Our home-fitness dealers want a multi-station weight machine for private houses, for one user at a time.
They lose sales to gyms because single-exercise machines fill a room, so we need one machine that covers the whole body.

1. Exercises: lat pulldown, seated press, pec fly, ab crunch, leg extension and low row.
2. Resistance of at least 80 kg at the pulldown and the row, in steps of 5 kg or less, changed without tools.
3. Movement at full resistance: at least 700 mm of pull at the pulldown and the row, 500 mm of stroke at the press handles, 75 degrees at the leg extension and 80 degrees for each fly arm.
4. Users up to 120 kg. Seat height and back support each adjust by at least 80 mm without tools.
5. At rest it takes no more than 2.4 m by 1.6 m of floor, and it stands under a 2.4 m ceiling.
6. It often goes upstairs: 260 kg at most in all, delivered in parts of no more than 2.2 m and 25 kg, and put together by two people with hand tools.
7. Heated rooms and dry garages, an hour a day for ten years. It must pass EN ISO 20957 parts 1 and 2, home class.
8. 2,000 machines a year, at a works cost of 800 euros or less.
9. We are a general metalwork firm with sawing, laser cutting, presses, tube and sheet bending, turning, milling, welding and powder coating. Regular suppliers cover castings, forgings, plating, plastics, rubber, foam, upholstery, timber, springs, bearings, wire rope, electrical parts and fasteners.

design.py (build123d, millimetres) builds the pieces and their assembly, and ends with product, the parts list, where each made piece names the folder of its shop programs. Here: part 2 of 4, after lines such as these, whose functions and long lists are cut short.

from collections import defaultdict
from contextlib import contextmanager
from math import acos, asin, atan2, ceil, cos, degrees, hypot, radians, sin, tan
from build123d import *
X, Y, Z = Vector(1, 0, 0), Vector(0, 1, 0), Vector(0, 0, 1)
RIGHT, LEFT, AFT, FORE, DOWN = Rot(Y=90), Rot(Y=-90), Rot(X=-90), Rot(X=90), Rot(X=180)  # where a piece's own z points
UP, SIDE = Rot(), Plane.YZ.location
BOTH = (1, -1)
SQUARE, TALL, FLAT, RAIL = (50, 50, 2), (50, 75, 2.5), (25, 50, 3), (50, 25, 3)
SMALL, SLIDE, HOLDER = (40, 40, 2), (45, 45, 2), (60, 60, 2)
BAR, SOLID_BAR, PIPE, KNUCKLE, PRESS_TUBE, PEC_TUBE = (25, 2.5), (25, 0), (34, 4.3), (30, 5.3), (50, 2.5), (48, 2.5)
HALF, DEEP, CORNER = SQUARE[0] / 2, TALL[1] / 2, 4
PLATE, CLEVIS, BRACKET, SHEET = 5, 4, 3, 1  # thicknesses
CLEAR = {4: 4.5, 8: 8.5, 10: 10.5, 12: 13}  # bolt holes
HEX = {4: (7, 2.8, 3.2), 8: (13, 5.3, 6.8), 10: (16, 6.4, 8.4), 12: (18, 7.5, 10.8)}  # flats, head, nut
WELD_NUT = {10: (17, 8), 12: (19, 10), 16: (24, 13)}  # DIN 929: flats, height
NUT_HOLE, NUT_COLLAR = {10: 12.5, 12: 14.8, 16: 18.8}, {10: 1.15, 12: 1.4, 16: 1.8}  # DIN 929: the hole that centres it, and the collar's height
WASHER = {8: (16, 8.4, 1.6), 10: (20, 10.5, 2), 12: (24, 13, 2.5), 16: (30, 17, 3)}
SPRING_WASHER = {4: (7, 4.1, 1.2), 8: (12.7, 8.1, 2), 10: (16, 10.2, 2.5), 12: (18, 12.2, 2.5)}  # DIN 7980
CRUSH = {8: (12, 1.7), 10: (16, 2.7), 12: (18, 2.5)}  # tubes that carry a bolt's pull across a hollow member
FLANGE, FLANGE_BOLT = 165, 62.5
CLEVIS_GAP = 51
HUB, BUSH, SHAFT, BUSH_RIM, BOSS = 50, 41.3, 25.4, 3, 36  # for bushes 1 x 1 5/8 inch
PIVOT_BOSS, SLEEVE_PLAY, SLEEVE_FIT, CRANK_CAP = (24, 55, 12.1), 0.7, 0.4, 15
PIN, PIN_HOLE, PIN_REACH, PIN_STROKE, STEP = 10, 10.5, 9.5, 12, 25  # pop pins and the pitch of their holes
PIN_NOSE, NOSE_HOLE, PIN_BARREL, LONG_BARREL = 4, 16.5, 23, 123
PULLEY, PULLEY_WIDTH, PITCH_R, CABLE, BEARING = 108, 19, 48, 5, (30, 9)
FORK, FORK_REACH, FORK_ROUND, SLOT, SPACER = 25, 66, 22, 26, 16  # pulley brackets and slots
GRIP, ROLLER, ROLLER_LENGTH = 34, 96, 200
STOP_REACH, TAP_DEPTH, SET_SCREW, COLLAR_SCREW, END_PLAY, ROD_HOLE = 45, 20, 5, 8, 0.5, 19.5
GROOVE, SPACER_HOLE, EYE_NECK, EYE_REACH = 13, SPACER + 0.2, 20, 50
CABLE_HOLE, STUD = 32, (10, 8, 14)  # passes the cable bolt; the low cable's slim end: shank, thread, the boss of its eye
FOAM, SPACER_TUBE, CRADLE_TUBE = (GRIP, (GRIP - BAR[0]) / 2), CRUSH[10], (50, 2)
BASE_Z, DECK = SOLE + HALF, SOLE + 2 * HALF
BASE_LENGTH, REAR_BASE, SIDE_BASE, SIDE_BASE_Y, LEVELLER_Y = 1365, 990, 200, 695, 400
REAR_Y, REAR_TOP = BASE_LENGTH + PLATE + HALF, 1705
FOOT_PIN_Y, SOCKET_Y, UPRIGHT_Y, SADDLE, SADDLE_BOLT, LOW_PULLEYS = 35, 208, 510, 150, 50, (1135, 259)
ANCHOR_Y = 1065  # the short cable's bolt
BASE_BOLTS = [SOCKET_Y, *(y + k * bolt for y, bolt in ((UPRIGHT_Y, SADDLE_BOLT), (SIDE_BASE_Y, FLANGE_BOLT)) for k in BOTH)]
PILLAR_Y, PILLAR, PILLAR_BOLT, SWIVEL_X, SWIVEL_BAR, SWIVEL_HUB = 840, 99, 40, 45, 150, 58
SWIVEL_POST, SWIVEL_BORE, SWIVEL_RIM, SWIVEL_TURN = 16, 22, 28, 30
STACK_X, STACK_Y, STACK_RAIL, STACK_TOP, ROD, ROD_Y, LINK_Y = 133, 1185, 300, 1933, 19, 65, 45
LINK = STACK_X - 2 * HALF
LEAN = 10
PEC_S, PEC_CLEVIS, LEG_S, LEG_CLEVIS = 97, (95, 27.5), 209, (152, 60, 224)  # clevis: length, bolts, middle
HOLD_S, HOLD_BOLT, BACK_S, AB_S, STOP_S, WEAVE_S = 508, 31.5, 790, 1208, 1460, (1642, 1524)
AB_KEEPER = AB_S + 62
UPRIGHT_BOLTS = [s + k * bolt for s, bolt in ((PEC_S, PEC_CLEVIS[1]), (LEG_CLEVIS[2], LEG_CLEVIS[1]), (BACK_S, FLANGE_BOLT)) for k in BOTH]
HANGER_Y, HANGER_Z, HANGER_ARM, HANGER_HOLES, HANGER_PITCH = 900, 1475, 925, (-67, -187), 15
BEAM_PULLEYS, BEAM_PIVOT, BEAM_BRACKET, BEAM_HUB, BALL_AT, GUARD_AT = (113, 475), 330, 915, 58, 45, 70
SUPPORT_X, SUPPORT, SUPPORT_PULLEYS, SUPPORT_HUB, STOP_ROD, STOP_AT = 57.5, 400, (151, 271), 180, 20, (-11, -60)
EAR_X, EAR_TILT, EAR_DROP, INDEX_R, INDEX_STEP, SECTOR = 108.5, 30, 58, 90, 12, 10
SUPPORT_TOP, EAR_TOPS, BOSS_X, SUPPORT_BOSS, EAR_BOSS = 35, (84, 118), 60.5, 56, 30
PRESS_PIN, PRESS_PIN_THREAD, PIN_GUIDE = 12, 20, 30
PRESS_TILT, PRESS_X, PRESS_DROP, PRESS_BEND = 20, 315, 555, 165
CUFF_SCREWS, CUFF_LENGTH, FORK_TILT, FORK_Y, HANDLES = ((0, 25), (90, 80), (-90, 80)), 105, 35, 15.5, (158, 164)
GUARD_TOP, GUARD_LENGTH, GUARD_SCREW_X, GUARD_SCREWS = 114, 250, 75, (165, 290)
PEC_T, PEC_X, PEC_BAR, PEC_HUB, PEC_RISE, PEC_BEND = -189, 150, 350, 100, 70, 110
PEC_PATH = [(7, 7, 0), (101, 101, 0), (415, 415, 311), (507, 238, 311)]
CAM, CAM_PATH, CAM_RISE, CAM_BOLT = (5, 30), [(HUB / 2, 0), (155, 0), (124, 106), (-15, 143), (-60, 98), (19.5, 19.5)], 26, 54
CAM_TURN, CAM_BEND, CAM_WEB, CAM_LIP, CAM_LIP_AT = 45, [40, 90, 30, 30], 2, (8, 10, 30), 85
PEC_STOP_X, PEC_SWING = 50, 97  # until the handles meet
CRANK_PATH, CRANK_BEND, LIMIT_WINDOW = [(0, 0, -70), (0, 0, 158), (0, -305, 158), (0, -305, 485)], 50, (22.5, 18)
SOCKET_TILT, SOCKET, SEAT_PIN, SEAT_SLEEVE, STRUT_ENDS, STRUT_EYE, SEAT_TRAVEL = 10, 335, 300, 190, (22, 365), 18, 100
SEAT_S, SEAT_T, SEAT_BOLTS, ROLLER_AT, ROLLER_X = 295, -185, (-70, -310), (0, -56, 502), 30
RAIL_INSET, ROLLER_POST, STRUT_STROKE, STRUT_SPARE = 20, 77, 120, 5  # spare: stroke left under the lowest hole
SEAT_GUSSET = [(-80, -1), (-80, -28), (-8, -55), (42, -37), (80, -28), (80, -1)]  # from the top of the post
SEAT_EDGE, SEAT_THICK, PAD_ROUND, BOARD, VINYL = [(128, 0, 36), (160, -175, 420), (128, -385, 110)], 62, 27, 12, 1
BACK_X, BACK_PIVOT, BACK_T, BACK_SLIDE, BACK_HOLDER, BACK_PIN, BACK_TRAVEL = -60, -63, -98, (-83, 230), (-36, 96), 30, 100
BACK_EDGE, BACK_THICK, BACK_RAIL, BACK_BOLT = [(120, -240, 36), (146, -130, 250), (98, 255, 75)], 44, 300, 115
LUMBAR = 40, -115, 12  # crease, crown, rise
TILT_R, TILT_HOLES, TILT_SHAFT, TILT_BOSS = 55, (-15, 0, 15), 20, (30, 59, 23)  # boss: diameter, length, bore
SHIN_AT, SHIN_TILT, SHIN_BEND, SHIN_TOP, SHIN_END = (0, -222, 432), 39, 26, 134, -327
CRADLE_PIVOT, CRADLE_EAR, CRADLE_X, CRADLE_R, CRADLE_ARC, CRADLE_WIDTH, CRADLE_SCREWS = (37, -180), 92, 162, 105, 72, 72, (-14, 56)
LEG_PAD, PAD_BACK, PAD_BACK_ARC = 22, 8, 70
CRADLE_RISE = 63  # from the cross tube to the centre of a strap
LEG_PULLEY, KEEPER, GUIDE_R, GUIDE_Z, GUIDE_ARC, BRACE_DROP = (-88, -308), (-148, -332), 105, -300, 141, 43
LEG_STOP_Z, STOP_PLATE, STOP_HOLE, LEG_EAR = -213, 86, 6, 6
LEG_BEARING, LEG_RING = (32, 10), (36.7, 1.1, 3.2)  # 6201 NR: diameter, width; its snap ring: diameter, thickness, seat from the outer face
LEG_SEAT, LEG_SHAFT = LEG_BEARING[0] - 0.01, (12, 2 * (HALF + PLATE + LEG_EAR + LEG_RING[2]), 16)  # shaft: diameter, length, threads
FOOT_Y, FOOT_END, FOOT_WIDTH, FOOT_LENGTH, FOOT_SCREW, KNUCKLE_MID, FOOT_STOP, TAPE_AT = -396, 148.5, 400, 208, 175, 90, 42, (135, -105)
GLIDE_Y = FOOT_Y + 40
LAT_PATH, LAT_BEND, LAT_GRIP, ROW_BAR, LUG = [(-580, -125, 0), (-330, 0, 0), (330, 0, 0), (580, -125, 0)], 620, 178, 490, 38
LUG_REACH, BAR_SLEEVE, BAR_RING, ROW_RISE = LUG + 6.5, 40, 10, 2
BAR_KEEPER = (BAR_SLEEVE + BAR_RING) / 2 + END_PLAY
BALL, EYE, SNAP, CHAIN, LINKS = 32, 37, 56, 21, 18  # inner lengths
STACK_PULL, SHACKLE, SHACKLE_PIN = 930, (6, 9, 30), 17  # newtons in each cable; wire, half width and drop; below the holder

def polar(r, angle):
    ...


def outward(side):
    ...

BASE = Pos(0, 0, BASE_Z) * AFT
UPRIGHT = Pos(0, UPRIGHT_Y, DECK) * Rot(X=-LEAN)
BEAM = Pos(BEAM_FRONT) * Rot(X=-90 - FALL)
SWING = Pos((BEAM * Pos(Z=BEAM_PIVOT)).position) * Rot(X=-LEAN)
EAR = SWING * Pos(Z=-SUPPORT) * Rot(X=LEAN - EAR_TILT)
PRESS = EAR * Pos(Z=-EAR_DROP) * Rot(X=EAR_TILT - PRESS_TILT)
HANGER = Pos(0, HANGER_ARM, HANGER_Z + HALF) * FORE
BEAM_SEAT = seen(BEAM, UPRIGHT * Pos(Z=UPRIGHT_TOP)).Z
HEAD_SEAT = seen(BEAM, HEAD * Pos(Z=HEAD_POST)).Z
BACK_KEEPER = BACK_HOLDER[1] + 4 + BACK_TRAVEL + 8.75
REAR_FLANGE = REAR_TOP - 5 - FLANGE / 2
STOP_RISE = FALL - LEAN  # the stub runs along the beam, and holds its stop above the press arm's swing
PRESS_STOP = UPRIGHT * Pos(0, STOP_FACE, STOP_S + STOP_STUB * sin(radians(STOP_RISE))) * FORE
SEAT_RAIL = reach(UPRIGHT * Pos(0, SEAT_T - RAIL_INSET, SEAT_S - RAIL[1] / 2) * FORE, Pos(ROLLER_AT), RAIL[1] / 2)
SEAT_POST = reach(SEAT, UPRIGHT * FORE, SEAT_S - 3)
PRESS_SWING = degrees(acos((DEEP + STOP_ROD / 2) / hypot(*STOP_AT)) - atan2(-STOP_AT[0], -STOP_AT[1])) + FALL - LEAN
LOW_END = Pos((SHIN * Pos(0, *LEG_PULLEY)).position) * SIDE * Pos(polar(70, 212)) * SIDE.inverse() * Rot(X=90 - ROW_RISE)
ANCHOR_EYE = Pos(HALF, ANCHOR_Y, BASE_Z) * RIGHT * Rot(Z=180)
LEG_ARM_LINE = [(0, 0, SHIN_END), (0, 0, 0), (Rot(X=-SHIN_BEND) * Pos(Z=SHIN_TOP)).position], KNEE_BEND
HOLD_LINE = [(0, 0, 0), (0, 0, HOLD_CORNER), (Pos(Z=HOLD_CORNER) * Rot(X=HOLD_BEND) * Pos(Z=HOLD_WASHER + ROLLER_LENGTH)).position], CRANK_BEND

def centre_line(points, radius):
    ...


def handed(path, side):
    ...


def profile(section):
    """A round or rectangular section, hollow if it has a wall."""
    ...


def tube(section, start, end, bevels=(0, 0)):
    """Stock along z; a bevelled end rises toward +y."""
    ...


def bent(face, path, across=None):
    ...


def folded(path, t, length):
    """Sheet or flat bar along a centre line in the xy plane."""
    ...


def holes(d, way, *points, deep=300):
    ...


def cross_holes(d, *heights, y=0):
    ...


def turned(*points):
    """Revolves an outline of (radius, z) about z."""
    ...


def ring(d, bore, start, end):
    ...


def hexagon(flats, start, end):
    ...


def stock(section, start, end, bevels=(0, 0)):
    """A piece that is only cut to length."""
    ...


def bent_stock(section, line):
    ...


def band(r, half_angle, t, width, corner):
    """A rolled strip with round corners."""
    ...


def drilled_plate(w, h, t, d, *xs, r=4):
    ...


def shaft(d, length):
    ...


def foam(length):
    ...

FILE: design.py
def sleeve(outer, inner, start, end, pin):  # kept in its tube by the nose of the pop pin's barrel
    with BuildPart() as p:
        with BuildSketch(Plane.XY.offset(start)):
            RectangleRounded(outer - SLEEVE_FIT, outer - SLEEVE_FIT, 3)
            Rectangle(inner + SLEEVE_PLAY, inner + SLEEVE_PLAY, mode=Mode.SUBTRACT)
        extrude(amount=end - start)
        holes(NOSE_HOLE, RIGHT, (-outer / 2, 0, pin), deep=10)
    return p.part


def make_seat_sleeve():
    return sleeve(SQUARE[0] - 4, SMALL[0], SOCKET - SEAT_SLEEVE, SOCKET, SEAT_PIN)


def make_back_sleeve():
    return sleeve(HOLDER[0] - 4, SQUARE[0], BACK_HOLDER[0] - 4, BACK_HOLDER[1] + 4, BACK_PIN)


def make_seat_post():
    with BuildPart() as p:
        tube(SMALL, 110, SEAT_POST, (0, -SOCKET_TILT - LEAN))
        holes(SPACER_HOLE, AFT, (0, 0, STRUT_ENDS[1]))
        holes(PIN_HOLE, RIGHT, *[(-SMALL[0] / 2, 0, SEAT_PIN - z) for z in range(0, SEAT_TRAVEL + 1, STEP)], deep=10)
    return p.part


def make_packer():
    return drilled_plate(36, 36, PLATE, 0)


def make_seat_gusset():  # spreads the post's moment along the rail
    with BuildPart() as p:
        with BuildSketch() as face:
            Polygon(*SEAT_GUSSET, align=None)
            fillet(face.vertices(), 4)
        extrude(amount=PLATE)
    return p.part


def make_seat_rail():
    with BuildPart() as p:
        tube(RAIL, 0, SEAT_RAIL, (0, LEAN))
        holes(CRUSH[8][0], AFT, *[(0, 0, -t - RAIL_INSET) for t in SEAT_BOLTS])
    return p.part


def make_roller_post():
    with BuildPart() as p:
        tube(RAIL, -ROLLER_POST, -8)
        cross_holes(PIPE[0], 0)
    return p.part


def make_roller_boss():
    return stock(PIPE, BRACKET - ROLLER_X, ROLLER_X - BRACKET)


def make_roller_shaft():
    return stock(BAR, -ROLLER_X - ROLLER_LENGTH, ROLLER_X + ROLLER_LENGTH)


def make_roller_washer():
    return stock((75, (75 - BAR[0] - 0.4) / 2), -BRACKET, 0)


def make_roller():
    with BuildPart() as p:
        ring(ROLLER, BAR[0], 0, ROLLER_LENGTH)
        chamfer(p.edges().filter_by(GeomType.CIRCLE).group_by(SortBy.RADIUS)[-1], 6)
    return p.part


def pad_outline(edge, inset):
    corners = edge + [(-x, y, r) for x, y, r in reversed(edge)]
    with BuildSketch() as face:
        with BuildLine():
            FilletPolyline([c[:2] for c in corners], radius=[c[2] for c in corners], close=True)
        make_face()
        if inset:
            offset(amount=-inset)
    return face.sketch


def pad(edge, inset, bottom, top):
    """The back pad swells toward the small of the back."""
    swell = LUMBAR[2] * (edge is BACK_EDGE)
    with BuildPart() as p:
        extrude(Pos(Z=bottom) * pad_outline(edge, inset), top - bottom + 2 * swell, dir=Z)
        if swell:
            crease, crown = LUMBAR[:2]
            with BuildSketch(Plane.YZ) as air:
                with BuildLine():
                    ThreePointArc((crease, top), (crown, top + swell), (2 * crown - crease, top))
                    Polyline((crease, top), (300, top), (300, 100), (2 * crown - crease, 100), (2 * crown - crease, top))
                make_face()
                fillet(air.vertices().filter_by_position(Axis.X, crease - 1, crease + 1), 80)
            extrude(amount=200, both=True, mode=Mode.SUBTRACT)
        tops = p.faces().filter_by(lambda face: face.normal_at().Z > 0.5)
        fillet([e for e in tops.edges() if sum(e in face.edges() for face in tops) == 1], PAD_ROUND - inset)
    return p.part


def board(edge, *bolts):
    with BuildPart() as p:
        extrude(pad_outline(edge, VINYL), BOARD, dir=Z)
        holes(10, UP, *[(0, y) for y in bolts])
    return p.part


def cover(edge, thick):
    with BuildPart() as p:
        add(pad(edge, 0, 0, thick))
        add(pad(edge, VINYL, 0, thick - VINYL), mode=Mode.SUBTRACT)
    return p.part


def make_seat_board():
    return board(SEAT_EDGE, *SEAT_BOLTS)


def make_seat_foam():
    return pad(SEAT_EDGE, VINYL, BOARD, SEAT_THICK - VINYL)


def make_seat_cover():
    return cover(SEAT_EDGE, SEAT_THICK)


def make_back_board():
    return board(BACK_EDGE, -BACK_BOLT, BACK_BOLT)


def make_back_foam():
    return pad(BACK_EDGE, VINYL, BOARD, BACK_THICK - VINYL)


def make_back_cover():
    return cover(BACK_EDGE, BACK_THICK)


def make_back_holder():
    with BuildPart() as p:
        tube(HOLDER, *BACK_HOLDER)
        holes(NUT_HOLE[16], RIGHT, (-HOLDER[0] / 2, 0, BACK_PIN), deep=10)
    return p.part


def make_back_slide():
    with BuildPart() as p:
        tube(SQUARE, *BACK_SLIDE)
        cross_holes(TILT_BOSS[0], BACK_PIVOT)
        holes(PIN_HOLE, RIGHT, *[(-HALF, 0, BACK_PIN + z) for z in range(0, BACK_TRAVEL + 1, STEP)], deep=10)
        holes(13, AFT, (0, HALF, BACK_KEEPER), deep=10)
    return p.part


def make_tilt_lug():
    with BuildPart() as p:
        with BuildSketch():
            SlotCenterPoint((TILT_R / 2, 0), (0, 0), 36)
            Circle(BACK_HOLDER[0] - 4 - BACK_PIVOT)  # meets the sleeve when the slide is home
        extrude(amount=CLEVIS)
        holes(TILT_BOSS[0] + 0.3, UP, (0, 0))
        holes(NUT_HOLE[16], UP, (TILT_R, 0))
    return p.part


def make_tilt_sector():
    with BuildPart() as p:
        with BuildSketch(), Locations((-4.5, -22)):
            RectangleRounded(59, 96, 8)
        extrude(amount=PLATE)
        holes(TILT_SHAFT + 0.3, UP, (0, 0))
        holes(PIN_HOLE, UP, *[polar(TILT_R, angle - 90) for angle in TILT_HOLES])
    return p.part


def make_back_rail():
    with BuildPart() as p:
        tube(RAIL, -BACK_RAIL / 2, BACK_RAIL / 2)
        holes(CRUSH[8][0], AFT, (0, 0, -BACK_BOLT), (0, 0, BACK_BOLT))
    return p.part


def make_hold_down_flange():
    with BuildPart() as p:
        with BuildSketch() as face:
            Polygon((-13, -HOLD_BOLT - 13), (13, -HOLD_BOLT - 13), (24, 0), (13, HOLD_BOLT + 13), (-13, HOLD_BOLT + 13), (-24, 0), align=None)
            fillet(face.vertices(), 14)
        extrude(amount=PLATE)
        holes(CLEAR[10], UP, (0, -HOLD_BOLT), (0, HOLD_BOLT))
    return p.part


def make_hold_down():
    return bent_stock(BAR, HOLD_LINE)


# Leg arm
def make_leg_arm():
    return bent_stock(SQUARE, LEG_ARM_LINE)

def make_leg_ear():
    with BuildPart() as p:
        with BuildSketch() as face:
            with Locations((48, 0)):
                Rectangle(138, 42)
            fillet(face.vertices().group_by(Axis.X)[0], 20.5)
            fillet(face.vertices().group_by(Axis.X)[-1], 4)
        extrude(amount=LEG_EAR)
        holes(LEG_SEAT, UP, (0, 0))
    return p.part


def make_leg_shaft():
    with BuildPart() as p:
        d, length, thread = LEG_SHAFT
        add(shaft(d, length))
        holes(8, UP, *[(0, 0, k * length / 2) for k in BOTH], deep=2 * thread)
    return p.part


def make_pulley_cheek():
    (y, z), keeper = LEG_PULLEY, Vector(KEEPER)
    with BuildPart() as p:
        with BuildSketch() as face:
            with Locations(LEG_PULLEY):
                Circle(50)
            Polygon((y, z + 50), (y, z - 50), (-HALF, SHIN_END + 4), (-HALF, z + 50), align=None)
            with Locations(KEEPER):
                Circle(13)
            Polygon(keeper + (-12, 5), keeper + (-6, -11.5), (y - 23, z - 44), (y - 46, z + 19), align=None)
        extrude(amount=BRACKET, dir=Z)
        holes(CLEAR[10], UP, LEG_PULLEY, KEEPER)
    return p.part


def guide_line():
    r = GUIDE_R - PLATE / 2
    with BuildLine() as line:
        Line((-r, 22), (-r, 0))
        CenterArc((0, 0), r, 180, GUIDE_ARC)
    return line.wire()


def make_cable_guide():
    with BuildPart() as p:
        folded(guide_line(), PLATE, FORK)
    return p.part

def brace_ends():
    """From the guide's centre: where the level brace meets the arm and the guide, and at what slants."""
    slant = degrees(asin(BRACE_DROP / (GUIDE_R - PLATE)))
    arm = -(GUIDE_R - BRACE_DROP * sin(radians(SHIN_TILT))) / cos(radians(SHIN_TILT))
    return arm, (GUIDE_R - PLATE) * cos(radians(slant)) - 0.1, slant


def make_guide_brace():
    with BuildPart() as p:
        arm, guide, slant = brace_ends()
        with BuildSketch(Plane.YZ):
            a, b = (PLATE / 2 * tan(radians(angle)) for angle in (SHIN_TILT, slant))
            Polygon((-PLATE / 2, arm - a), (PLATE / 2, arm + a), (PLATE / 2, guide - b), (-PLATE / 2, guide + b), align=None)
        extrude(amount=FORK / 2, both=True)
    return p.part


def make_cradle_ear():
    with BuildPart() as p:
        with BuildSketch():
            SlotCenterPoint((0, -CRADLE_EAR / 2), (0, 0), 32)
            with Locations((0, -CRADLE_EAR)):
                Circle(HALF, mode=Mode.SUBTRACT)
        extrude(amount=PLATE)
        holes(12.4, UP, (0, 0))
    return p.part


def make_cradle_tube():
    with BuildPart() as p:
        tube(CRADLE_TUBE, -100, 100)
        holes(2 * CRADLE_R, RIGHT, *[(0, CRADLE_RISE, k * CRADLE_X) for k in BOTH])
    return p.part


def shin_plate(outer, t, d, arc=CRADLE_ARC, width=CRADLE_WIDTH, corner=22):
    with BuildPart() as p:
        add(band(outer - t / 2, arc, t, width, corner))
        for angle in CRADLE_SCREWS:
            holes(d, Rot(Z=angle) * RIGHT, polar(outer, angle), deep=20)
    return p.part


def make_cradle_strap():
    return shin_plate(CRADLE_R, CLEVIS, CLEAR[8])


def make_pad_back():
    return shin_plate(CRADLE_R - CLEVIS, PAD_BACK, 8, PAD_BACK_ARC, CRADLE_WIDTH - 6, 14)


def make_leg_pad():
    back = CRADLE_R - CLEVIS - PAD_BACK
    with BuildPart() as p:
        add(band(back - LEG_PAD / 2, CRADLE_ARC, LEG_PAD, CRADLE_WIDTH, 22))
        fillet(p.faces().filter_by(GeomType.CYLINDER).sort_by(SortBy.AREA)[-2].edges(), 13)
        with PolarLocations(back - LEG_PAD - 2, 2, -24, 96):  # creases
            Cylinder(6, CRADLE_WIDTH, mode=Mode.SUBTRACT)
    return p.part


# Row station and bars
def make_foot_slide():
    with BuildPart() as p:
        tube(SLIDE, FOOT_Y + 5, FOOT_END)
        cross_holes(KNUCKLE[0], FOOT_Y)
        holes(PIN_HOLE, RIGHT, *[(-SLIDE[0] / 2, 0, FOOT_PIN_Y + k * 2 * STEP) for k in range(-1, 2)], deep=10)
        holes(13, AFT, (0, SLIDE[1] / 2, GLIDE_Y), deep=10)
    return p.part


def make_middle_knuckle():
    return stock(KNUCKLE, -KNUCKLE_MID / 2, KNUCKLE_MID / 2)


def make_outer_knuckle():
    with BuildPart() as p:
        tube(KNUCKLE, KNUCKLE_MID / 2 + 1, FOOT_WIDTH / 2)
        holes(SET_SCREW, AFT, (0, KNUCKLE[0] / 2, FOOT_SCREW), deep=KNUCKLE[0])
    return p.part


def make_foot_stop():
    return stock(BAR, -FOOT_STOP, FOOT_STOP)


def make_foot_shaft():
    return shaft(ROD, FOOT_WIDTH)


def make_foot_plate():
    w, notch = FOOT_WIDTH / 2, KNUCKLE_MID / 2 + 2
    with BuildPart() as p:
        with BuildSketch() as face:
            half = [(notch, -22), (notch, 8), (w, 8), (w, -FOOT_LENGTH), (92, -FOOT_LENGTH), (40, -80)]
            Polygon(*half, *[(-x, y) for x, y in reversed(half)], align=None)
            fillet(face.vertices().filter_by_position(Axis.Y, -FOOT_LENGTH, -50), 28)
            fillet(face.vertices().filter_by_position(Axis.Y, -30, 10), 3)
        extrude(amount=PLATE, dir=Z)
    return p.part


def make_grip_tape():
    return drilled_plate(95, 138, 1, 0, r=8)


def make_row_bar():
    return stock(BAR, -ROW_BAR / 2, ROW_BAR / 2)


def make_row_grip():
    return foam((ROW_BAR - BAR_SLEEVE) / 2 - BAR_RING - 2 * END_PLAY)


def lat_ends():
    tip = Vector(LAT_PATH[-1])
    return [turn * Plane(tip, Z, tip - LAT_PATH[-2]).location for turn in (UP, Rot(Y=180))]


def make_lat_bar():
    bore = BAR[0] / 2 - BAR[1]
    with BuildPart() as p:
        bent(profile(SOLID_BAR), centre_line(LAT_PATH, LAT_BEND))
        with Locations(lat_ends()):  # drilled for the caps
            Cylinder(bore, 2 * TAP_DEPTH, mode=Mode.SUBTRACT)
            with Locations(Pos(Z=-TAP_DEPTH) * DOWN):
                Cone(bore, 0, 0.6 * bore, align=(Align.CENTER, Align.CENTER, Align.MIN), mode=Mode.SUBTRACT)
    return p.part


def lat_grip_line():
    return [(LAT_GRIP, 0, 0), *LAT_PATH[2:]], LAT_BEND


def make_lat_grip():
    return bent_stock(FOAM, lat_grip_line())


def make_bar_sleeve():
    return stock(PIPE, -BAR_SLEEVE / 2, BAR_SLEEVE / 2)


def make_bar_ring():
    return stock(PIPE, -BAR_RING / 2, BAR_RING / 2)


def make_lat_collar():  # held by a set screw, so that no weld lies where the long bar bends most
    with BuildPart() as p:
        tube(PIPE, -BAR_RING / 2, BAR_RING / 2)
        holes(SET_SCREW, AFT, (0, PIPE[0] / 2, 0), deep=PIPE[0])
    return p.part


def make_bar_lug():
    with BuildPart() as p:
        with BuildSketch():
            SlotCenterPoint((0, LUG / 2), (0, 0), 26)
            Circle(PIPE[0] / 2, mode=Mode.SUBTRACT)
        extrude(amount=CLEVIS)
        holes(14, UP, (0, LUG))
    return p.part


def make_lat_pad():
    with BuildPart() as p:
        ring(60, PIPE[0] + 3, -65, 65)  # clear of the collars, which turn with the bar
        ring(60, PIPE[0], -BAR_SLEEVE / 2, BAR_SLEEVE / 2)
        with Locations((0, 30, 0)):
            Box(CLEVIS, 40, 130, mode=Mode.SUBTRACT)
    return p.part


# Bought parts
def make_bolt(d, length):
    with BuildPart() as p:
        hexagon(HEX[d][0], 0, HEX[d][1])
        ring(d, 0, -length, 0)
    return p.part


def make_socket_screw(d, length, head):
    with BuildPart() as p:
        ring(head, 0, 0, d)
        ring(d, 0, -length, 0)
    return p.part


def make_button_screw(d, length, head, high):
    with BuildPart() as p:
        turned((0, -length), (d / 2, -length), (d / 2, 0), (head / 2, 0), (head / 2, 0.3 * high), (head / 4, high), (0, high))
    return p.part


def make_set_screw(d):
    return stock((d, 0), -d, 0)


def make_nut(d, collar_height=0):
    with BuildPart() as p:
        hexagon(HEX[d][0], 0, HEX[d][2])
        if collar_height:
            ring(0.9 * HEX[d][0], 0, HEX[d][2], HEX[d][2] + collar_height)
        holes(d, UP, (0, 0))
    return p.part


def make_weld_nut(d):
    with BuildPart() as p:
        hexagon(WELD_NUT[d][0], 0, WELD_NUT[d][1])
        ring(NUT_HOLE[d] - 0.1, 0, -NUT_COLLAR[d], 0)
        holes(d, UP, (0, 0))
    return p.part


def make_washer(d, bore, t):
    return stock((d, (d - bore) / 2), 0, t)


def make_square_washer():
    return drilled_plate(30, 30, 3, 11, 0, r=1)


def make_tee_nut():
    with BuildPart() as p:
        turned((4, -11), (5, -11), (5, 0), (11, 0), (11, 1.5), (4, 1.5))
    return p.part


def make_rivet_nut(d, body, length):
    return stock((body, (body - d) / 2), -length, 0)


def make_bush(bore, d, rim, length):
    with BuildPart() as p:
        turned((bore / 2, -length), (d / 2 + 0.03, -length), (d / 2 + 0.03, 0), (rim / 2, 0), (rim / 2, BUSH_RIM), (bore / 2, BUSH_RIM))
    return p.part


def make_race(d, bore, width, start=0):
    return stock((d, (d - bore) / 2), start, start + width)


def make_ringed_race():  # its snap ring seats on z = 0
    (d, width), (rim, t, seat) = LEG_BEARING, LEG_RING
    with BuildPart() as p:
        ring(d, 18.6, seat - width, seat)
        ring(rim, 18.6, 0, t)
    return p.part


def make_rubber_stop():
    with BuildPart() as p:
        turned((0, -65), (5, -65), (5, -25), (19, -25), (19, -10), (14, 0), (0, 0))
    return p.part


def make_glide():  # carries the foot slide's overhang
    high = BASE_Z - SLIDE[1] / 2
    with BuildPart() as p:
        turned((0, -15), (5, -15), (5, 0), (15, 0), (15, high - 2), (13, high), (0, high))
    return p.part


def make_weld_bolt(d, length):
    with BuildPart() as p:
        ring(20, 0, 0, 4)
        ring(d, 0, -length, 0)
    return p.part


def make_pin_barrel(top):
    with BuildPart() as p:
        ring(16, 0, -PIN_NOSE, top)
        hexagon(22, WELD_NUT[16][1], PIN_BARREL)
        holes(PIN + 0.1, UP, (0, 0))
    return p.part


def make_plunger(top):
    with BuildPart() as p:
        ring(PIN, 0, -PIN_REACH, top + 7)
        with Locations(Pos(Z=top + 8) * AFT):
            Cylinder(7, 48)
    return p.part


def make_press_pin_barrel():
    with BuildPart() as p:
        ring(PRESS_PIN_THREAD, 0, -EAR_BOSS, 0)
        hexagon(24, 0, 12)
        holes(PRESS_PIN + 0.1, UP, (0, 0))
    return p.part


def make_press_plunger():
    with BuildPart() as p:
        ring(PRESS_PIN, 0, SUPPORT_X + HALF + END_PLAY - EAR_X - EAR_BOSS / 2, 20)
        with Locations((0, 0, 28)):
            Sphere(16)
    return p.part


def make_selector_pin():
    with BuildPart() as p:
        turned((0, -105), (5.5, -105), (5.5, 0), (11, 0), (14, 8), (14, 18), (0, 20))
    return p.part


def make_cable_bolt():
    with BuildPart() as p:
        turned((0, -25), (6, -25), (6, 20), (11, 20), (11, 50), (3, 55), (0, 55))
    return p.part


def make_strut_body():
    with BuildPart() as p:
        turned((0, 0), (5, 0), (5, 12), (9, 12), (9, 210), (4.05, 210), (4.05, 205), (7.5, 205), (7.5, 195 - STRUT_STROKE), (0, 195 - STRUT_STROKE))
        with Locations(AFT):
            Cylinder(9, STRUT_EYE)
        holes(10.2, AFT, (0, 0, 0))
    return p.part


def make_strut_rod():
    top, piston = STRUT_ENDS[1] - STRUT_ENDS[0], 195 - STRUT_STROKE + STRUT_SPARE
    with BuildPart() as p:
        ring(14.9, 0, piston, piston + 10)
        ring(8, 0, piston + 10, top)
        with Locations(Pos(Z=top) * AFT):
            Cylinder(9, STRUT_EYE)
        holes(10.2, AFT, (0, 0, top))
    return p.part


def make_cable_eye():
    with BuildPart() as p:
        with BuildSketch():
            Circle(12)
            Rectangle(EYE_NECK + 5, 8, align=(Align.MIN, Align.CENTER))
            Circle(CLEAR[10] / 2, mode=Mode.SUBTRACT)
        extrude(amount=3)
        with Locations(Pos((EYE_NECK + EYE_REACH) / 2, 0, 4.6) * RIGHT):
            Cylinder(4.5, EYE_REACH - EYE_NECK)
    return p.part


def make_shackle_bow():
    wire, half, drop = SHACKLE
    with BuildPart() as p:
        with BuildLine(mode=Mode.PRIVATE) as line:
            Line((-half, 0, 0), (-half, 0, half - drop))
            ThreePointArc((-half, 0, half - drop), (0, 0, -drop), (half, 0, half - drop))
            Line((half, 0, half - drop), (half, 0, 0))
        bent(profile((wire, 0)), line.wire())
        with Locations([Pos(X=k * half) * RIGHT for k in BOTH]):
            Cylinder(wire + 0.5, wire + 0.4)
        cross_holes(wire, 0)
    return p.part


def make_shackle_pin():
    wire, half, _ = SHACKLE
    end = half + wire / 2 + 0.2
    with BuildPart() as p:
        turned((0, -end), (wire / 2, -end), (wire / 2, end), (5, end), (5, end + 5), (3, end + 8), (0, end + 8))
    return p.part


def eye(d, start):
    ring(d, 0, start, EYE - 14)
    with Locations(Pos(Z=EYE - 6) * FORE):
        Torus(9, 3)


def make_ball_stop():
    with BuildPart() as p:
        Sphere(BALL / 2)
        eye(9, 0)
    return p.part


def make_cable_stud():
    with BuildPart() as p:
        ring(STUD[0], 0, -BALL / 2, 0)
        ring(STUD[1], 0, 0, 1.5 * STUD[1])
    return p.part


def make_slip_on_ball():
    with BuildPart() as p:
        Sphere(BALL / 2)
        holes(STUD[0] - 0.08, UP, (0, 0))
        holes(STUD[2] + 0.2, UP, (0, 0, BALL / 2), deep=BALL)
    return p.part


def make_screw_on_eye():
    with BuildPart() as p:
        eye(STUD[2], 0)
        holes(STUD[1], UP, (0, 0), deep=4 * STUD[1])
    return p.part


def make_link(length, width, wire):
    """A closed link in the yz plane; its inside begins at z = 0."""
    with BuildPart() as p:
        with BuildSketch(Plane.YZ, mode=Mode.PRIVATE) as loop, Locations((0, length / 2)):
            SlotOverall(length + wire, width + wire, rotation=90)
        bent(profile((wire, 0)), (Plane.YZ * loop.sketch_local).wire())
    return p.part


def snap_gate_room():
    return Pos(0, 12, SNAP - 22) * Box(10, 12, 26, mode=Mode.PRIVATE)


def make_snap_link():
    return make_link(SNAP, 18, 7) - snap_gate_room()


def make_snap_gate():
    return make_link(SNAP, 18, 7) & snap_gate_room()


# Where each copy stands, what it moves with, what it is joined to, and when it goes on.
# Welds are MIG fillets, made in jigs before the coat; crush tubes are ground flush, and weld nuts are projection welded.
# Hubs are reamed after welding; bushes, bearings and caps follow the coat.
places, bodies, joins, joints, order, wheels = defaultdict(list), defaultdict(list), [], [], [], {}
bench, cam_points = [("frame", order)], {}


def direction(place, way=Z):
    return tuple((place * Pos(way)).position - place.position)


def step(names, place, way, far):
    """The way in, in the axes of the place: one direction, several moves from the place outward, or along a piece."""
    if isinstance(way, dict):
        how = way
    elif isinstance(way, list):
        how = {"path": [direction(place, move) for move in way]}
    else:
        how = {"from": direction(place, way.normalized()), "travel": far}
    bench[-1][1].append({"put": names, **how})


def add_copy(name, place, body=None, **joined):
    places[name].append(place)
    copy = f"{name}-{len(places[name])}"
    bodies[body or bench[-1][0]].append(copy)
    joins.extend([copy, other, how] for how, others in joined.items() for other in ([others] if isinstance(others, str) else others))
    return copy


def put(name, place, way=Z, far=60, body=None, **joined):
    copy = add_copy(name, place, body, **joined)
    step([copy], place, way, far)
    return copy


@contextmanager
def unit(name, body=None, place=UP, way=Z, far=100):
    """What is put inside is built aside and goes on as one."""
    bench.append((body or bench[-1][0], []))
    yield
    bench[-2][1].append({"group": name, "steps": bench.pop()[1]})
    step(["@" + name], place, way, far)


@contextmanager
def within(body):
    """What is put inside moves with this body."""
    bench.append((body, bench[-1][1]))
    yield
    bench.pop()


def joint(name, kind, on, place, **more):
    joints.append({"name": name, "type": kind, "on": on, "moves": name, "at": tuple(place.position), "axis": direction(place), **more})


def sprung(place, d, name, far):
    """A screw that goes into a thread of the product, locked by a spring washer."""
    put(f"Spring washer M{d}", place, far=far)
    return put(name, place * Pos(Z=SPRING_WASHER[d][2]), far=far)


def screw(place, d, length, kind="Bolt", washer=None):
    put(washer or f"Washer M{d}", place, far=10)
    return sprung(place * Pos(Z=3 if washer else WASHER[d][2]), d, f"{kind} M{d}x{length}", length + 10)


def lock_nut(place, d):
    put(f"Washer M{d}", place, far=30)
    put(f"Lock nut M{d}", place * Pos(Z=WASHER[d][2]), far=30)


def bolt(place, d, grip, length):
    """Through a grip whose middle is the place, with its head toward z."""
    put(f"Washer M{d}", place * Pos(Z=grip / 2), far=10)
    put(f"Bolt M{d}x{length}", place * Pos(Z=grip / 2 + WASHER[d][2]), far=length + 10)
    lock_nut(place * DOWN * Pos(Z=grip / 2), d)


def crush(member, frame, heights, way=RIGHT, name="Crush tube"):
    for z in heights:
        put(name, frame * Pos(Z=z) * way, far=80, weld=member)


def pair(name, place, far=70, body=None):
    for end in (UP, DOWN):
        put(name, place * end, far=far, body=body)


def nutted(name, place, x, to, way=Z):
    """A plate with a weld nut behind its hole."""
    with unit(f"{name} {len(places[name]) + 1}".lower(), None, place, way, 60):
        put("Weld nut M10", place * Pos(X=x) * DOWN, far=20, weld=put(name, place, weld=to))


def cap(name, place, into):
    return put(name, place, far=30, press=into)


def bushes(name, place, length, into):
    return [put(name, place * end * Pos(Z=length / 2), far=30, press=into) for end in (UP, DOWN)]


def bearing(name, place, turning, fixed, seat=()):
    rings = [add_copy(f"{name} outer ring", place, turning, press=seat), add_copy(f"{name} inner ring", place, fixed)]
    step(rings, place, Z, 40)
    return rings[0]


def bracket(frame, to=(), way=Y):
    """Round a pulley whose axle is the frame's x; its back lies toward -y."""
    return put("Pulley bracket", frame * Pos(Y=BRACKET - FORK_REACH), way, weld=to)


def pulley(label, frame, way=Y, grip=FORK + 2 * BRACKET, length=50, spacers=None):
    name, axle, on = f"pulley {label}", frame * RIGHT, bench[-1][0]
    wheels[label] = on, frame
    joint(name, "hinge", on, axle)
    with unit(name, name, frame, way, 120):
        put("Pulley", axle, overmould=bearing("Pulley bearing", axle * Pos(Z=-BEARING[1] / 2), name, on))
        if not spacers:
            pair("Bracket spacer", axle, 20, on)
    if spacers:
        pair(spacers, axle, 90)
    bolt(axle, 10, grip, length)


def pin_nut(place, to):
    return put("Weld nut M16", place, weld=to)


def pop_pin(name, place, kind="T-handle"):
    """Screws into a weld nut or a tapped boss; pulling it along z frees the setting."""
    on = bench[-1][0]
    parts = [add_copy(f"{kind} pin barrel", place), add_copy(f"{kind} plunger", place, name)]
    step(parts, place, Z, 50)
    joint(name, "slide", on, place, range=[0, PIN_STROKE], holds_by=parts)
    return parts[1]


def rubber_stop(place, seat):
    """Its face is the place; the seat for its jam nut lies so far behind. Unscrewing it takes up slack."""
    with unit(f"stop {len(places['Rubber stop']) + 1}", None, place, Z, 25):
        copy = put("Rubber stop", place)
        put("Nut M10", place * Pos(Z=-seat), -Z, 30)
    return copy


def snap_link(place, first, then):
    """Hooked on at its far end; what then() puts goes in before the gate shuts."""
    swing = {"at": tuple((place * Pos(Z=SNAP - 9)).position), "axis": direction(place, X), "angle": 110}
    way = {"turn": swing, "from": direction(place, -Z), "travel": 60} if first else Z
    link = put("Snap link", place, way, linked=first or ())
    then(link)
    put("Snap gate", place, Y, 30)


def cable_end(place, first=None):  # ball and eye come swaged on the cable
    snap_link(place * Pos(Z=EYE), first, lambda link: put("Ball stop", place, {"along": link}, linked=link))


def low_cable_end(link):
    """The eye is hung on the link and the ball is pushed over its boss; then the bare stud is fed through the slots of upright and pillar, and screws into the eye up to the stud's shoulder."""
    with within("row"):
        put("Screw-on eye", LOW_END, {"along": link})
        put("Cable stud", LOW_END, -Z, 40, press=put("Slip-on ball", LOW_END, -Z, 30))


def grip(name, place, on, way=Z, far=250):
    put(name, place, way, far, glue=on)
    cap("Grip cap", place, on)


def bar_swivel(place, body, keeper, way=Z, **joined):
    """A sleeve with a lug toward y between two keepers; the bar lies along z."""
    put(keeper, place * Pos(Z=-BAR_KEEPER), way, 300, **joined)
    sleeve = put("Bar sleeve", place, way, 300, body)
    lug = put("Bar lug", place * Pos(Z=-CLEVIS / 2), Y, 60, body, weld=sleeve)
    put(keeper, place * Pos(Z=BAR_KEEPER), way, 300, **joined)
    return sleeve, lug

def build_base():
    rail = Pos(STACK_X, STACK_Y, BASE_Z) * AFT
    with unit("base"):
        main = put("Main base", BASE)
        crush(main, BASE, BASE_BOLTS)
        crush(main, BASE, [ANCHOR_Y], name="Narrow crush tube")
        put("Flange plate", BASE * Pos(Z=BASE_LENGTH), weld=main)
        pin_nut(BASE * Pos(-HALF, 0, FOOT_PIN_Y) * LEFT, main)
        for y in LOW_PULLEYS:
            bracket(Pos(0, y, DECK + FORK_REACH) * FORE, main)
        pillar = put("Pillar", Pos(0, PILLAR_Y, DECK), weld=main)
        put("Pillar plate", Pos(0, PILLAR_Y, DECK + PILLAR) * Rot(Z=90), weld=pillar)
        links = [put("Stack link", Pos(HALF, STACK_Y + k * LINK_Y, BASE_Z) * RIGHT, weld=main) for k in BOTH]
        seat = put("Stack rail", rail, X, weld=links)
        outrigger = put("Stack link", rail * RIGHT * Pos(Z=HALF), weld=seat)
        for end in (AFT, FORE):
            nutted("Shroud tab", Pos(STACK_X, STACK_Y, DECK) * end * Pos(Z=STACK_RAIL / 2) * Rot(Z=90 if end is FORE else -90), HALF, seat)
        cap("Square cap", Pos(STACK_X + HALF + LINK, STACK_Y, BASE_Z) * RIGHT, outrigger)
        put("Shim", Pos(STACK_X + LINK - 5, STACK_Y, 0), -Z, glue=outrigger)
        put("Shim", Pos(STACK_X, STACK_Y - 120, 0), -Z, glue=seat)
        put("Leveller", Pos(0, LEVELLER_Y, 0) * FORE, -Y, 80, snap=main)
    with unit("rear base", way=Y):
        rear = put("Rear base", Pos(0, REAR_Y, BASE_Z) * outward(1))
        crush(rear, Pos(0, REAR_Y, BASE_Z) * outward(1), (-FLANGE_BOLT, FLANGE_BOLT))
        for side in BOTH:
            put("Foot cap", Pos(side * REAR_BASE / 2, REAR_Y, BASE_Z) * outward(side), far=80, press=rear)
    with unit("rear upright"):
        mast = put("Rear upright", Pos(Y=REAR_Y))
        crush(mast, Pos(0, REAR_Y, REAR_FLANGE), (-FLANGE_BOLT, FLANGE_BOLT), AFT)
        put("Rear foot", Pos(0, REAR_Y + HALF, DECK) * SIDE * Rot(Z=180), Y, weld=mast)
        cap("Square cap", Pos(0, REAR_Y, REAR_TOP), mast)
    for k in BOTH:
        bolt(Pos(k * FLANGE_BOLT, REAR_Y + (CLEVIS - PLATE) / 2, BASE_Z) * AFT, 12, 2 * HALF + PLATE + CLEVIS, 85)
    for side in BOTH:
        root = Pos(side * HALF, SIDE_BASE_Y, BASE_Z) * outward(side)
        with unit(f"side base {side}", None, root):
            arm = put("Side base", root * Pos(Z=PLATE), weld=put("Flange plate", root))
            put("Foot cap", root * Pos(Z=PLATE + SIDE_BASE), far=80, press=arm)
    for k in BOTH:
        bolt(BASE * Pos(Z=SIDE_BASE_Y + k * FLANGE_BOLT) * RIGHT, 12, 2 * (HALF + PLATE), 85)
    put("Cable eye", ANCHOR_EYE, far=20)
    bolt(BASE * Pos(1.5, 0, ANCHOR_Y) * LEFT, 10, 2 * HALF + 3, 70)
    for label, y in zip(("rear base", "front base"), LOW_PULLEYS):
        pulley(label, Pos(0, y, DECK + FORK_REACH) * FORE)


def build_frame():
    stub = UPRIGHT * Pos(0, -DEEP, STOP_S) * Rot(X=90 - STOP_RISE)
    with unit("upright"):
        mast = put("Upright", UPRIGHT)
        crush(mast, UPRIGHT, UPRIGHT_BOLTS)
        crush(mast, UPRIGHT, (HOLD_S - HOLD_BOLT, HOLD_S + HOLD_BOLT), name="Narrow crush tube")
        put("Cable guard", UPRIGHT * Pos(Z=AB_KEEPER) * RIGHT, weld=mast)
        put("Saddle", Pos(0, UPRIGHT_Y, DECK) * AFT, Y, weld=mast)
        put("Flange plate", BEAM * Pos(0, DEEP + PLATE, BEAM_SEAT) * FORE * Rot(Z=90), weld=mast)
        nutted("Stop plate", PRESS_STOP * Pos(Z=-STOP_REACH), 0, put("Stop stub", stub, weld=mast))
        arm = put("Hanger arm", HANGER, -Z, weld=mast)
        crush(arm, HANGER, [HANGER_ARM - HANGER_Y], FORE)
        cap("Square cap", HANGER * DOWN, arm)
        rubber_stop(PRESS_STOP, STOP_REACH - PLATE)
    for k in BOTH:
        bolt(BASE * Pos(Z=UPRIGHT_Y + k * SADDLE_BOLT) * LEFT, 12, CLEVIS_GAP + 2 * CLEVIS, 85)
    flange = Pos(0, BASE_LENGTH, REAR_FLANGE) * AFT * Rot(Z=-90)
    with unit("top beam", way=Vector(0, -1, 1)):
        end = put("Beam flange", flange)
        put("Weld nut M12", flange * Pos(X=FLANGE_BOLT) * DOWN, weld=end)
        beam = put("Top beam", BEAM, -Z, weld=end)
        crush(beam, BEAM, (BEAM_SEAT - FLANGE_BOLT, BEAM_SEAT + FLANGE_BOLT), AFT, "Long crush tube")
        pivot = put("Beam hub", BEAM * Pos(Z=BEAM_PIVOT) * RIGHT, far=80, weld=beam)
        put("Cable guard", BEAM * Pos(0, -DEEP - 4, GUARD_AT) * RIGHT, -Y, weld=beam)
        put("Right hook", BEAM, X, weld=beam)
        put("Left hook", BEAM, -X, weld=beam)
        bracket(BEAM * Pos(0, DEEP + FORK_REACH, BEAM_BRACKET), beam)
        put("Head pad", BEAM * Pos(0, -DEEP, HEAD_SEAT) * FORE * Rot(Z=90), weld=beam)
        bushes("Bush", BEAM * Pos(Z=BEAM_PIVOT) * RIGHT, BEAM_HUB, pivot)
        cap("Tall cap", BEAM * DOWN, beam)
    put("Flange plate", BEAM * Pos(0, -DEEP, BEAM_SEAT) * FORE * Rot(Z=90))
    put("Flange plate", flange * Pos(Z=PLATE + 2 * HALF))
    for k in BOTH:
        bolt(BEAM * Pos(Z=BEAM_SEAT + k * FLANGE_BOLT) * FORE, 12, 2 * (DEEP + PLATE), 110)
    screw(flange * Pos(FLANGE_BOLT, 0, 2 * (HALF + PLATE)), 12, 80)
    bolt(flange * Pos(-FLANGE_BOLT, 0, HALF + PLATE), 12, 2 * (HALF + PLATE), 85)


def build_pec_fly():
    deck = UPRIGHT * Pos(0, PEC_T, PEC_S + HALF)
    posts = {side: deck * Pos(side * PEC_X, 0, PEC_HUB + 2 * BUSH_RIM + END_PLAY) for side in BOTH}
    with unit("pec frame", None, UPRIGHT, [Z * 70, -Y * 200]):
        fork = put("Pec clevis", UPRIGHT * Pos(0, -DEEP, PEC_S))
        stem = put("Pec stem", UPRIGHT * Pos(Z=PEC_S) * FORE, weld=fork)
        bar = put("Pec bar", deck * Pos(Z=-HALF) * outward(1), -X, weld=stem)
        angle = put("Stop angle", deck * Pos(0, CLEVIS - HALF, CLEVIS) * SIDE, Y, weld=bar)
        for side in BOTH:
            put("Weld nut M10", deck * Pos(side * PEC_STOP_X, CLEVIS - HALF, CAM_RISE) * AFT, far=20, weld=angle)
            put("Pec post", posts[side], far=170, weld=bar)
        for side in BOTH:
            cap("Square cap", deck * Pos(side * PEC_BAR / 2, 0, -HALF) * outward(side) * Rot(Z=90), bar)
            rubber_stop(deck * Pos(side * PEC_STOP_X, HUB / 2, CAM_RISE) * AFT, HUB / 2 + HALF - CLEVIS - WELD_NUT[10][1])
    for k in BOTH:
        bolt(UPRIGHT * Pos(Z=PEC_S + k * PEC_CLEVIS[1]) * RIGHT, 12, CLEVIS_GAP + 2 * CLEVIS, 85)
    for side, hand in zip(BOTH, ("right", "left")):
        arm, handle, root = f"{hand} pec", f"{hand} handle", deck * Pos(X=side * PEC_X)
        middle, elbow = root * Pos(Z=BUSH_RIM + PEC_HUB / 2), root * Pos(Z=PEC_RISE) * Pos(handed(PEC_PATH, side)[-1])
        cam = root * Pos(Z=CAM_RISE) * Rot(Y=90 - 90 * side) * Rot(Z=CAM_TURN)
        with unit(arm, arm, root, Z, 120):
            bend = put(f"{hand.title()} pec arm", root * Pos(Z=PEC_RISE))
            low = put("Pec hub", middle, Vector(-side, -1, 0), weld=bend)
            high = put("Crank hub", elbow * Rot(Z=90 - 90 * side), far=100, weld=bend)
            rim = put("Pec cam", cam, -side * Z, weld=low)
            put("Weld nut M10", cam * Pos(CAM_BOLT, CAM[0] / 2, 0) * AFT, far=10, weld=rim)
            put("Cam web", cam * Pos(Z=side * (CAM_WEB - CAM[1]) / 2), -side * Z, weld=rim)
            put("Cam lip", cam * Pos(CAM_LIP_AT, -(CAM[0] + CAM_LIP[1]) / 2, side * (CAM_LIP[0] - CAM[1]) / 2) * RIGHT, -Y, weld=rim)
            bushes("Bush", middle, PEC_HUB, low)
            bushes("Bush", elbow, PEC_HUB, high)
            screw(cam * Pos(CAM_BOLT, -CAM[0] / 2, 0) * FORE, 10, 20, washer="Cable eye")
        screw(posts[side], 12, 20, washer="Large washer M12")
        with unit(handle, handle, elbow, Z, 140):
            crank = put("Crank", elbow)
            put("Crank ring", elbow * Pos(Z=PEC_HUB / 2 + BUSH_RIM), -Z, 140, weld=crank)
            put("Crank core", elbow, -Z, 100, weld=crank)
            put("Crank grip", elbow, {"along": crank}, glue=crank)
            tip = elbow * Pos(CRANK_PATH[-1]) * Rot(Z=180)
            put("Crank cap", tip)
            put("Set screw M5", tip * Pos(BAR[0] / 2 + SET_SCREW, 0, -CRANK_CAP / 2) * RIGHT, far=10)
        under = elbow * Pos(Z=-PEC_HUB / 2 - BUSH_RIM - 8.3) * Rot(Z=-90)
        put("Crank collar", under, -Z, 25, handle)
        put("Set screw M5", under * Pos(X=BAR[0] / 2 + SET_SCREW) * RIGHT, Z, 10, handle)
        put("Socket screw M10x20", elbow * outward(side) * Pos(Z=BAR[0] / 2), Z, 40, handle)  # class 12.9, set with thread lock
        joint(arm, "hinge", "frame", root * Rot(X=90 + 90 * side), range=[0, PEC_SWING], holds_by="load")
        joint(handle, "hinge", arm, elbow, range=[-60, 60], holds_by="hand")
        cam_points[side] = [(arm, cam * Pos(x, y) * Rot(Z=turn) * RIGHT) for x, y, turn in ((CAM_BOLT + EYE_REACH, -7, 0), (131, 5, 40), (145, 29, 76))]
    table = Pos(0, PILLAR_Y, DECK + PILLAR + PLATE)
    tops = {side: table * Pos(side * SWIVEL_X, 0, PLATE + RAIL[1] + SWIVEL_HUB + 2 * BUSH_RIM + END_PLAY) for side in BOTH}
    with unit("swivel frame"):
        bar = put("Swivel bar", table * Pos(Z=PLATE + RAIL[1] / 2) * outward(1), Y, weld=put("Pillar plate", table * Rot(Z=90)))
        for side in BOTH:
            put("Swivel post", tops[side], far=100, weld=bar)
        for side in BOTH:
            cap("Flat cap", table * Pos(side * SWIVEL_BAR / 2, 0, PLATE + RAIL[1] / 2) * outward(side) * Rot(Z=90), bar)
    for k in BOTH:
        bolt(table * Pos(Y=k * PILLAR_BOLT), 10, 2 * PLATE, 30)
    for side, hand in zip(BOTH, ("right", "left")):
        middle = tops[side] * Pos(Z=-SWIVEL_HUB / 2 - BUSH_RIM - END_PLAY)
        frame = middle * Pos(Y=-SWIVEL_RIM / 2 - FORK_REACH) * Rot(Z=180) * Rot(Y=90 + 90 * side)
        with unit(f"{hand} swivel", f"{hand} swivel", middle, Z, 90):
            pivot = put("Swivel hub", middle)
            bracket(frame, pivot)
            bushes("Swivel bush", middle, SWIVEL_HUB, pivot)
            pulley(hand, frame)
        screw(tops[side], 10, 16, "Button screw")
        joint(f"{hand} swivel", "hinge", "frame", middle * Rot(X=90 - 90 * side), range=[-23, 36], holds_by="load")


def build_press():
    with unit("press support", "press", SWING, -Z, 120):
        pivot = put("Support hub", SWING * Pos(Z=-SUPPORT) * RIGHT)
        tubes = [put("Support tube", SWING * Pos(X=side * SUPPORT_X) * Rot(Z=90 - 90 * side), weld=pivot) for side in BOTH]
        put("Stop rod", SWING * Pos(0, *STOP_AT) * RIGHT, -Y, weld=tubes)
        put("Striker plate", PRESS_STOP, -Z, weld=[pivot, *tubes])
        put("Press sector", Pos(EAR.position) * Pos(X=-SUPPORT_X - HALF - SECTOR) * SIDE, -Z, weld=[pivot, tubes[1]])
        for side, arm in zip(BOTH, tubes):
            put("Support boss", SWING * Pos(X=side * BOSS_X) * LEFT, -side * Z, 70, weld=arm)
        bushes("Bush", SWING * Pos(Z=-SUPPORT) * RIGHT, SUPPORT_HUB, pivot)
    put("Upper shaft", SWING * RIGHT, far=190, body="press")
    with within("press"):
        for side, arm in zip(BOTH, tubes):
            put("Set screw M5", SWING * Pos(side * BOSS_X, 0, SHAFT / 2 + SET_SCREW))
            cap("Square cap", SWING * Pos(side * SUPPORT_X, 0, SUPPORT_TOP), arm)
        for label, z in zip(("upper press", "lower press"), SUPPORT_PULLEYS):
            pulley(label, SWING * Pos(Z=-z) * Rot(Z=180), Y, 2 * (SUPPORT_X + HALF), 190, "Long spacer")
        fixings = [SWING * Pos(side * GUARD_SCREW_X, -HALF, -z) * FORE for side in BOTH for z in GUARD_SCREWS]
        for place, arm in zip(fixings, sorted(2 * tubes)):
            put("Small rivet nut", place, far=15, crimp=arm)
        put("Press shroud", SWING * Pos(0, -HALF - SHEET / 2, -GUARD_TOP - GUARD_LENGTH / 2), -Y)
        for place in fixings:
            sprung(place * Pos(Z=SHEET), 4, "Pan screw M4x10", 15)
    index = EAR * Pos(-EAR_X - EAR_BOSS / 2, 0, INDEX_R) * LEFT
    with unit("press arm", "press setting", EAR, -Z, 200):
        arm, ears = put("Press arm", PRESS), []
        for side, name, boss in zip(BOTH, ("Short ear", "Index ear"), ("Ear boss", "Index boss")):
            saddle = put("Ear saddle", EAR * Pos(side * EAR_X, 0, -EAR_DROP) * LEFT, X, weld=arm)
            ears.append(put(name, EAR * Pos(X=side * EAR_X), weld=saddle))
            put(boss, EAR * Pos(X=side * EAR_X) * SIDE, side * Z, weld=ears[-1])
        put("Pin guide", index, weld=ears[1])
        for side, top, into in zip(BOTH, EAR_TOPS, ears):
            cap("Flat cap", EAR * Pos(side * EAR_X, 0, top), into)
            hand = PRESS * Pos(side * PRESS_X, 0, -PRESS_DROP) * Rot(Z=90 - 90 * side)
            screws = [hand * Pos(Z=z) * Rot(Z=turn) * RIGHT for turn, z in CUFF_SCREWS]
            for place in screws:
                put("Rivet nut", place * Pos(Z=HALF - 0.9), far=20, crimp=arm)
            with unit(f"press handle {side}", None, hand, -Z, 120):
                disc = put("Handle disc", hand * Pos(Z=-PLATE))
                put("Handle cuff", hand * Pos(Z=CUFF_LENGTH / 2), weld=disc)
                roots = [hand * Rot(Z=90 - 90 * k) * Pos(0, FORK_Y, -PLATE) * Rot(X=FORK_TILT - 180) for k in BOTH]
                handles = [put("Slanted handle", root, weld=disc) for root in roots]
                across = hand * Pos(Z=-PLATE - BAR[0] / 2) * outward(1)
                handles.append(put("Cross handle", across, weld=[disc, *handles]))
                put("Handle plug", across * Pos(Z=BAR[0] / 2), far=HANDLES[1], press=handles[-1])
                for end, on in zip([*(root * Pos(Z=HANDLES[0]) for root in roots), across * Pos(Z=HANDLES[1])], handles):
                    grip("Press grip", end, on, far=140)
            for place in screws:
                screw(place * Pos(Z=HALF + 0.2 + BRACKET), 10, 20, "Button screw")
    with within("press setting"):
        put("Lower shaft", EAR * RIGHT, far=260)
        put("Set screw M5", EAR * Pos(EAR_X, SHAFT / 2 + SET_SCREW, 0) * AFT, far=20)
        pin = pop_pin("press pin", index, "Ball-head")
    joint("press", "hinge", "frame", SWING * LEFT, range=[0, PRESS_SWING], holds_by="load")
    joint("press setting", "hinge", "press", EAR * LEFT, range=[-72, 60], after={"press pin": PIN_STROKE}, holds_by=[pin, "Press sector-1"])


def roller(place, on):
    put("Roller", place, far=ROLLER_LENGTH + 20)
    cap("Roller cap", place * Pos(Z=ROLLER_LENGTH), on)


def upholstery(name, place, bolts):
    with unit(name.lower() + " pad", None, place, Z, 40):
        base = put(f"{name} board", place)
        for y in bolts:
            put("Tee nut", place * Pos(0, y, BOARD), press=base)
        # The cover is wrapped round the board and stapled underneath
        put(f"{name} cover", place, far=80, glue=[base, put(f"{name} foam", place, glue=base)])
    for y in bolts:
        screw(place * Pos(0, y, -RAIL[1]) * DOWN, 8, 40)
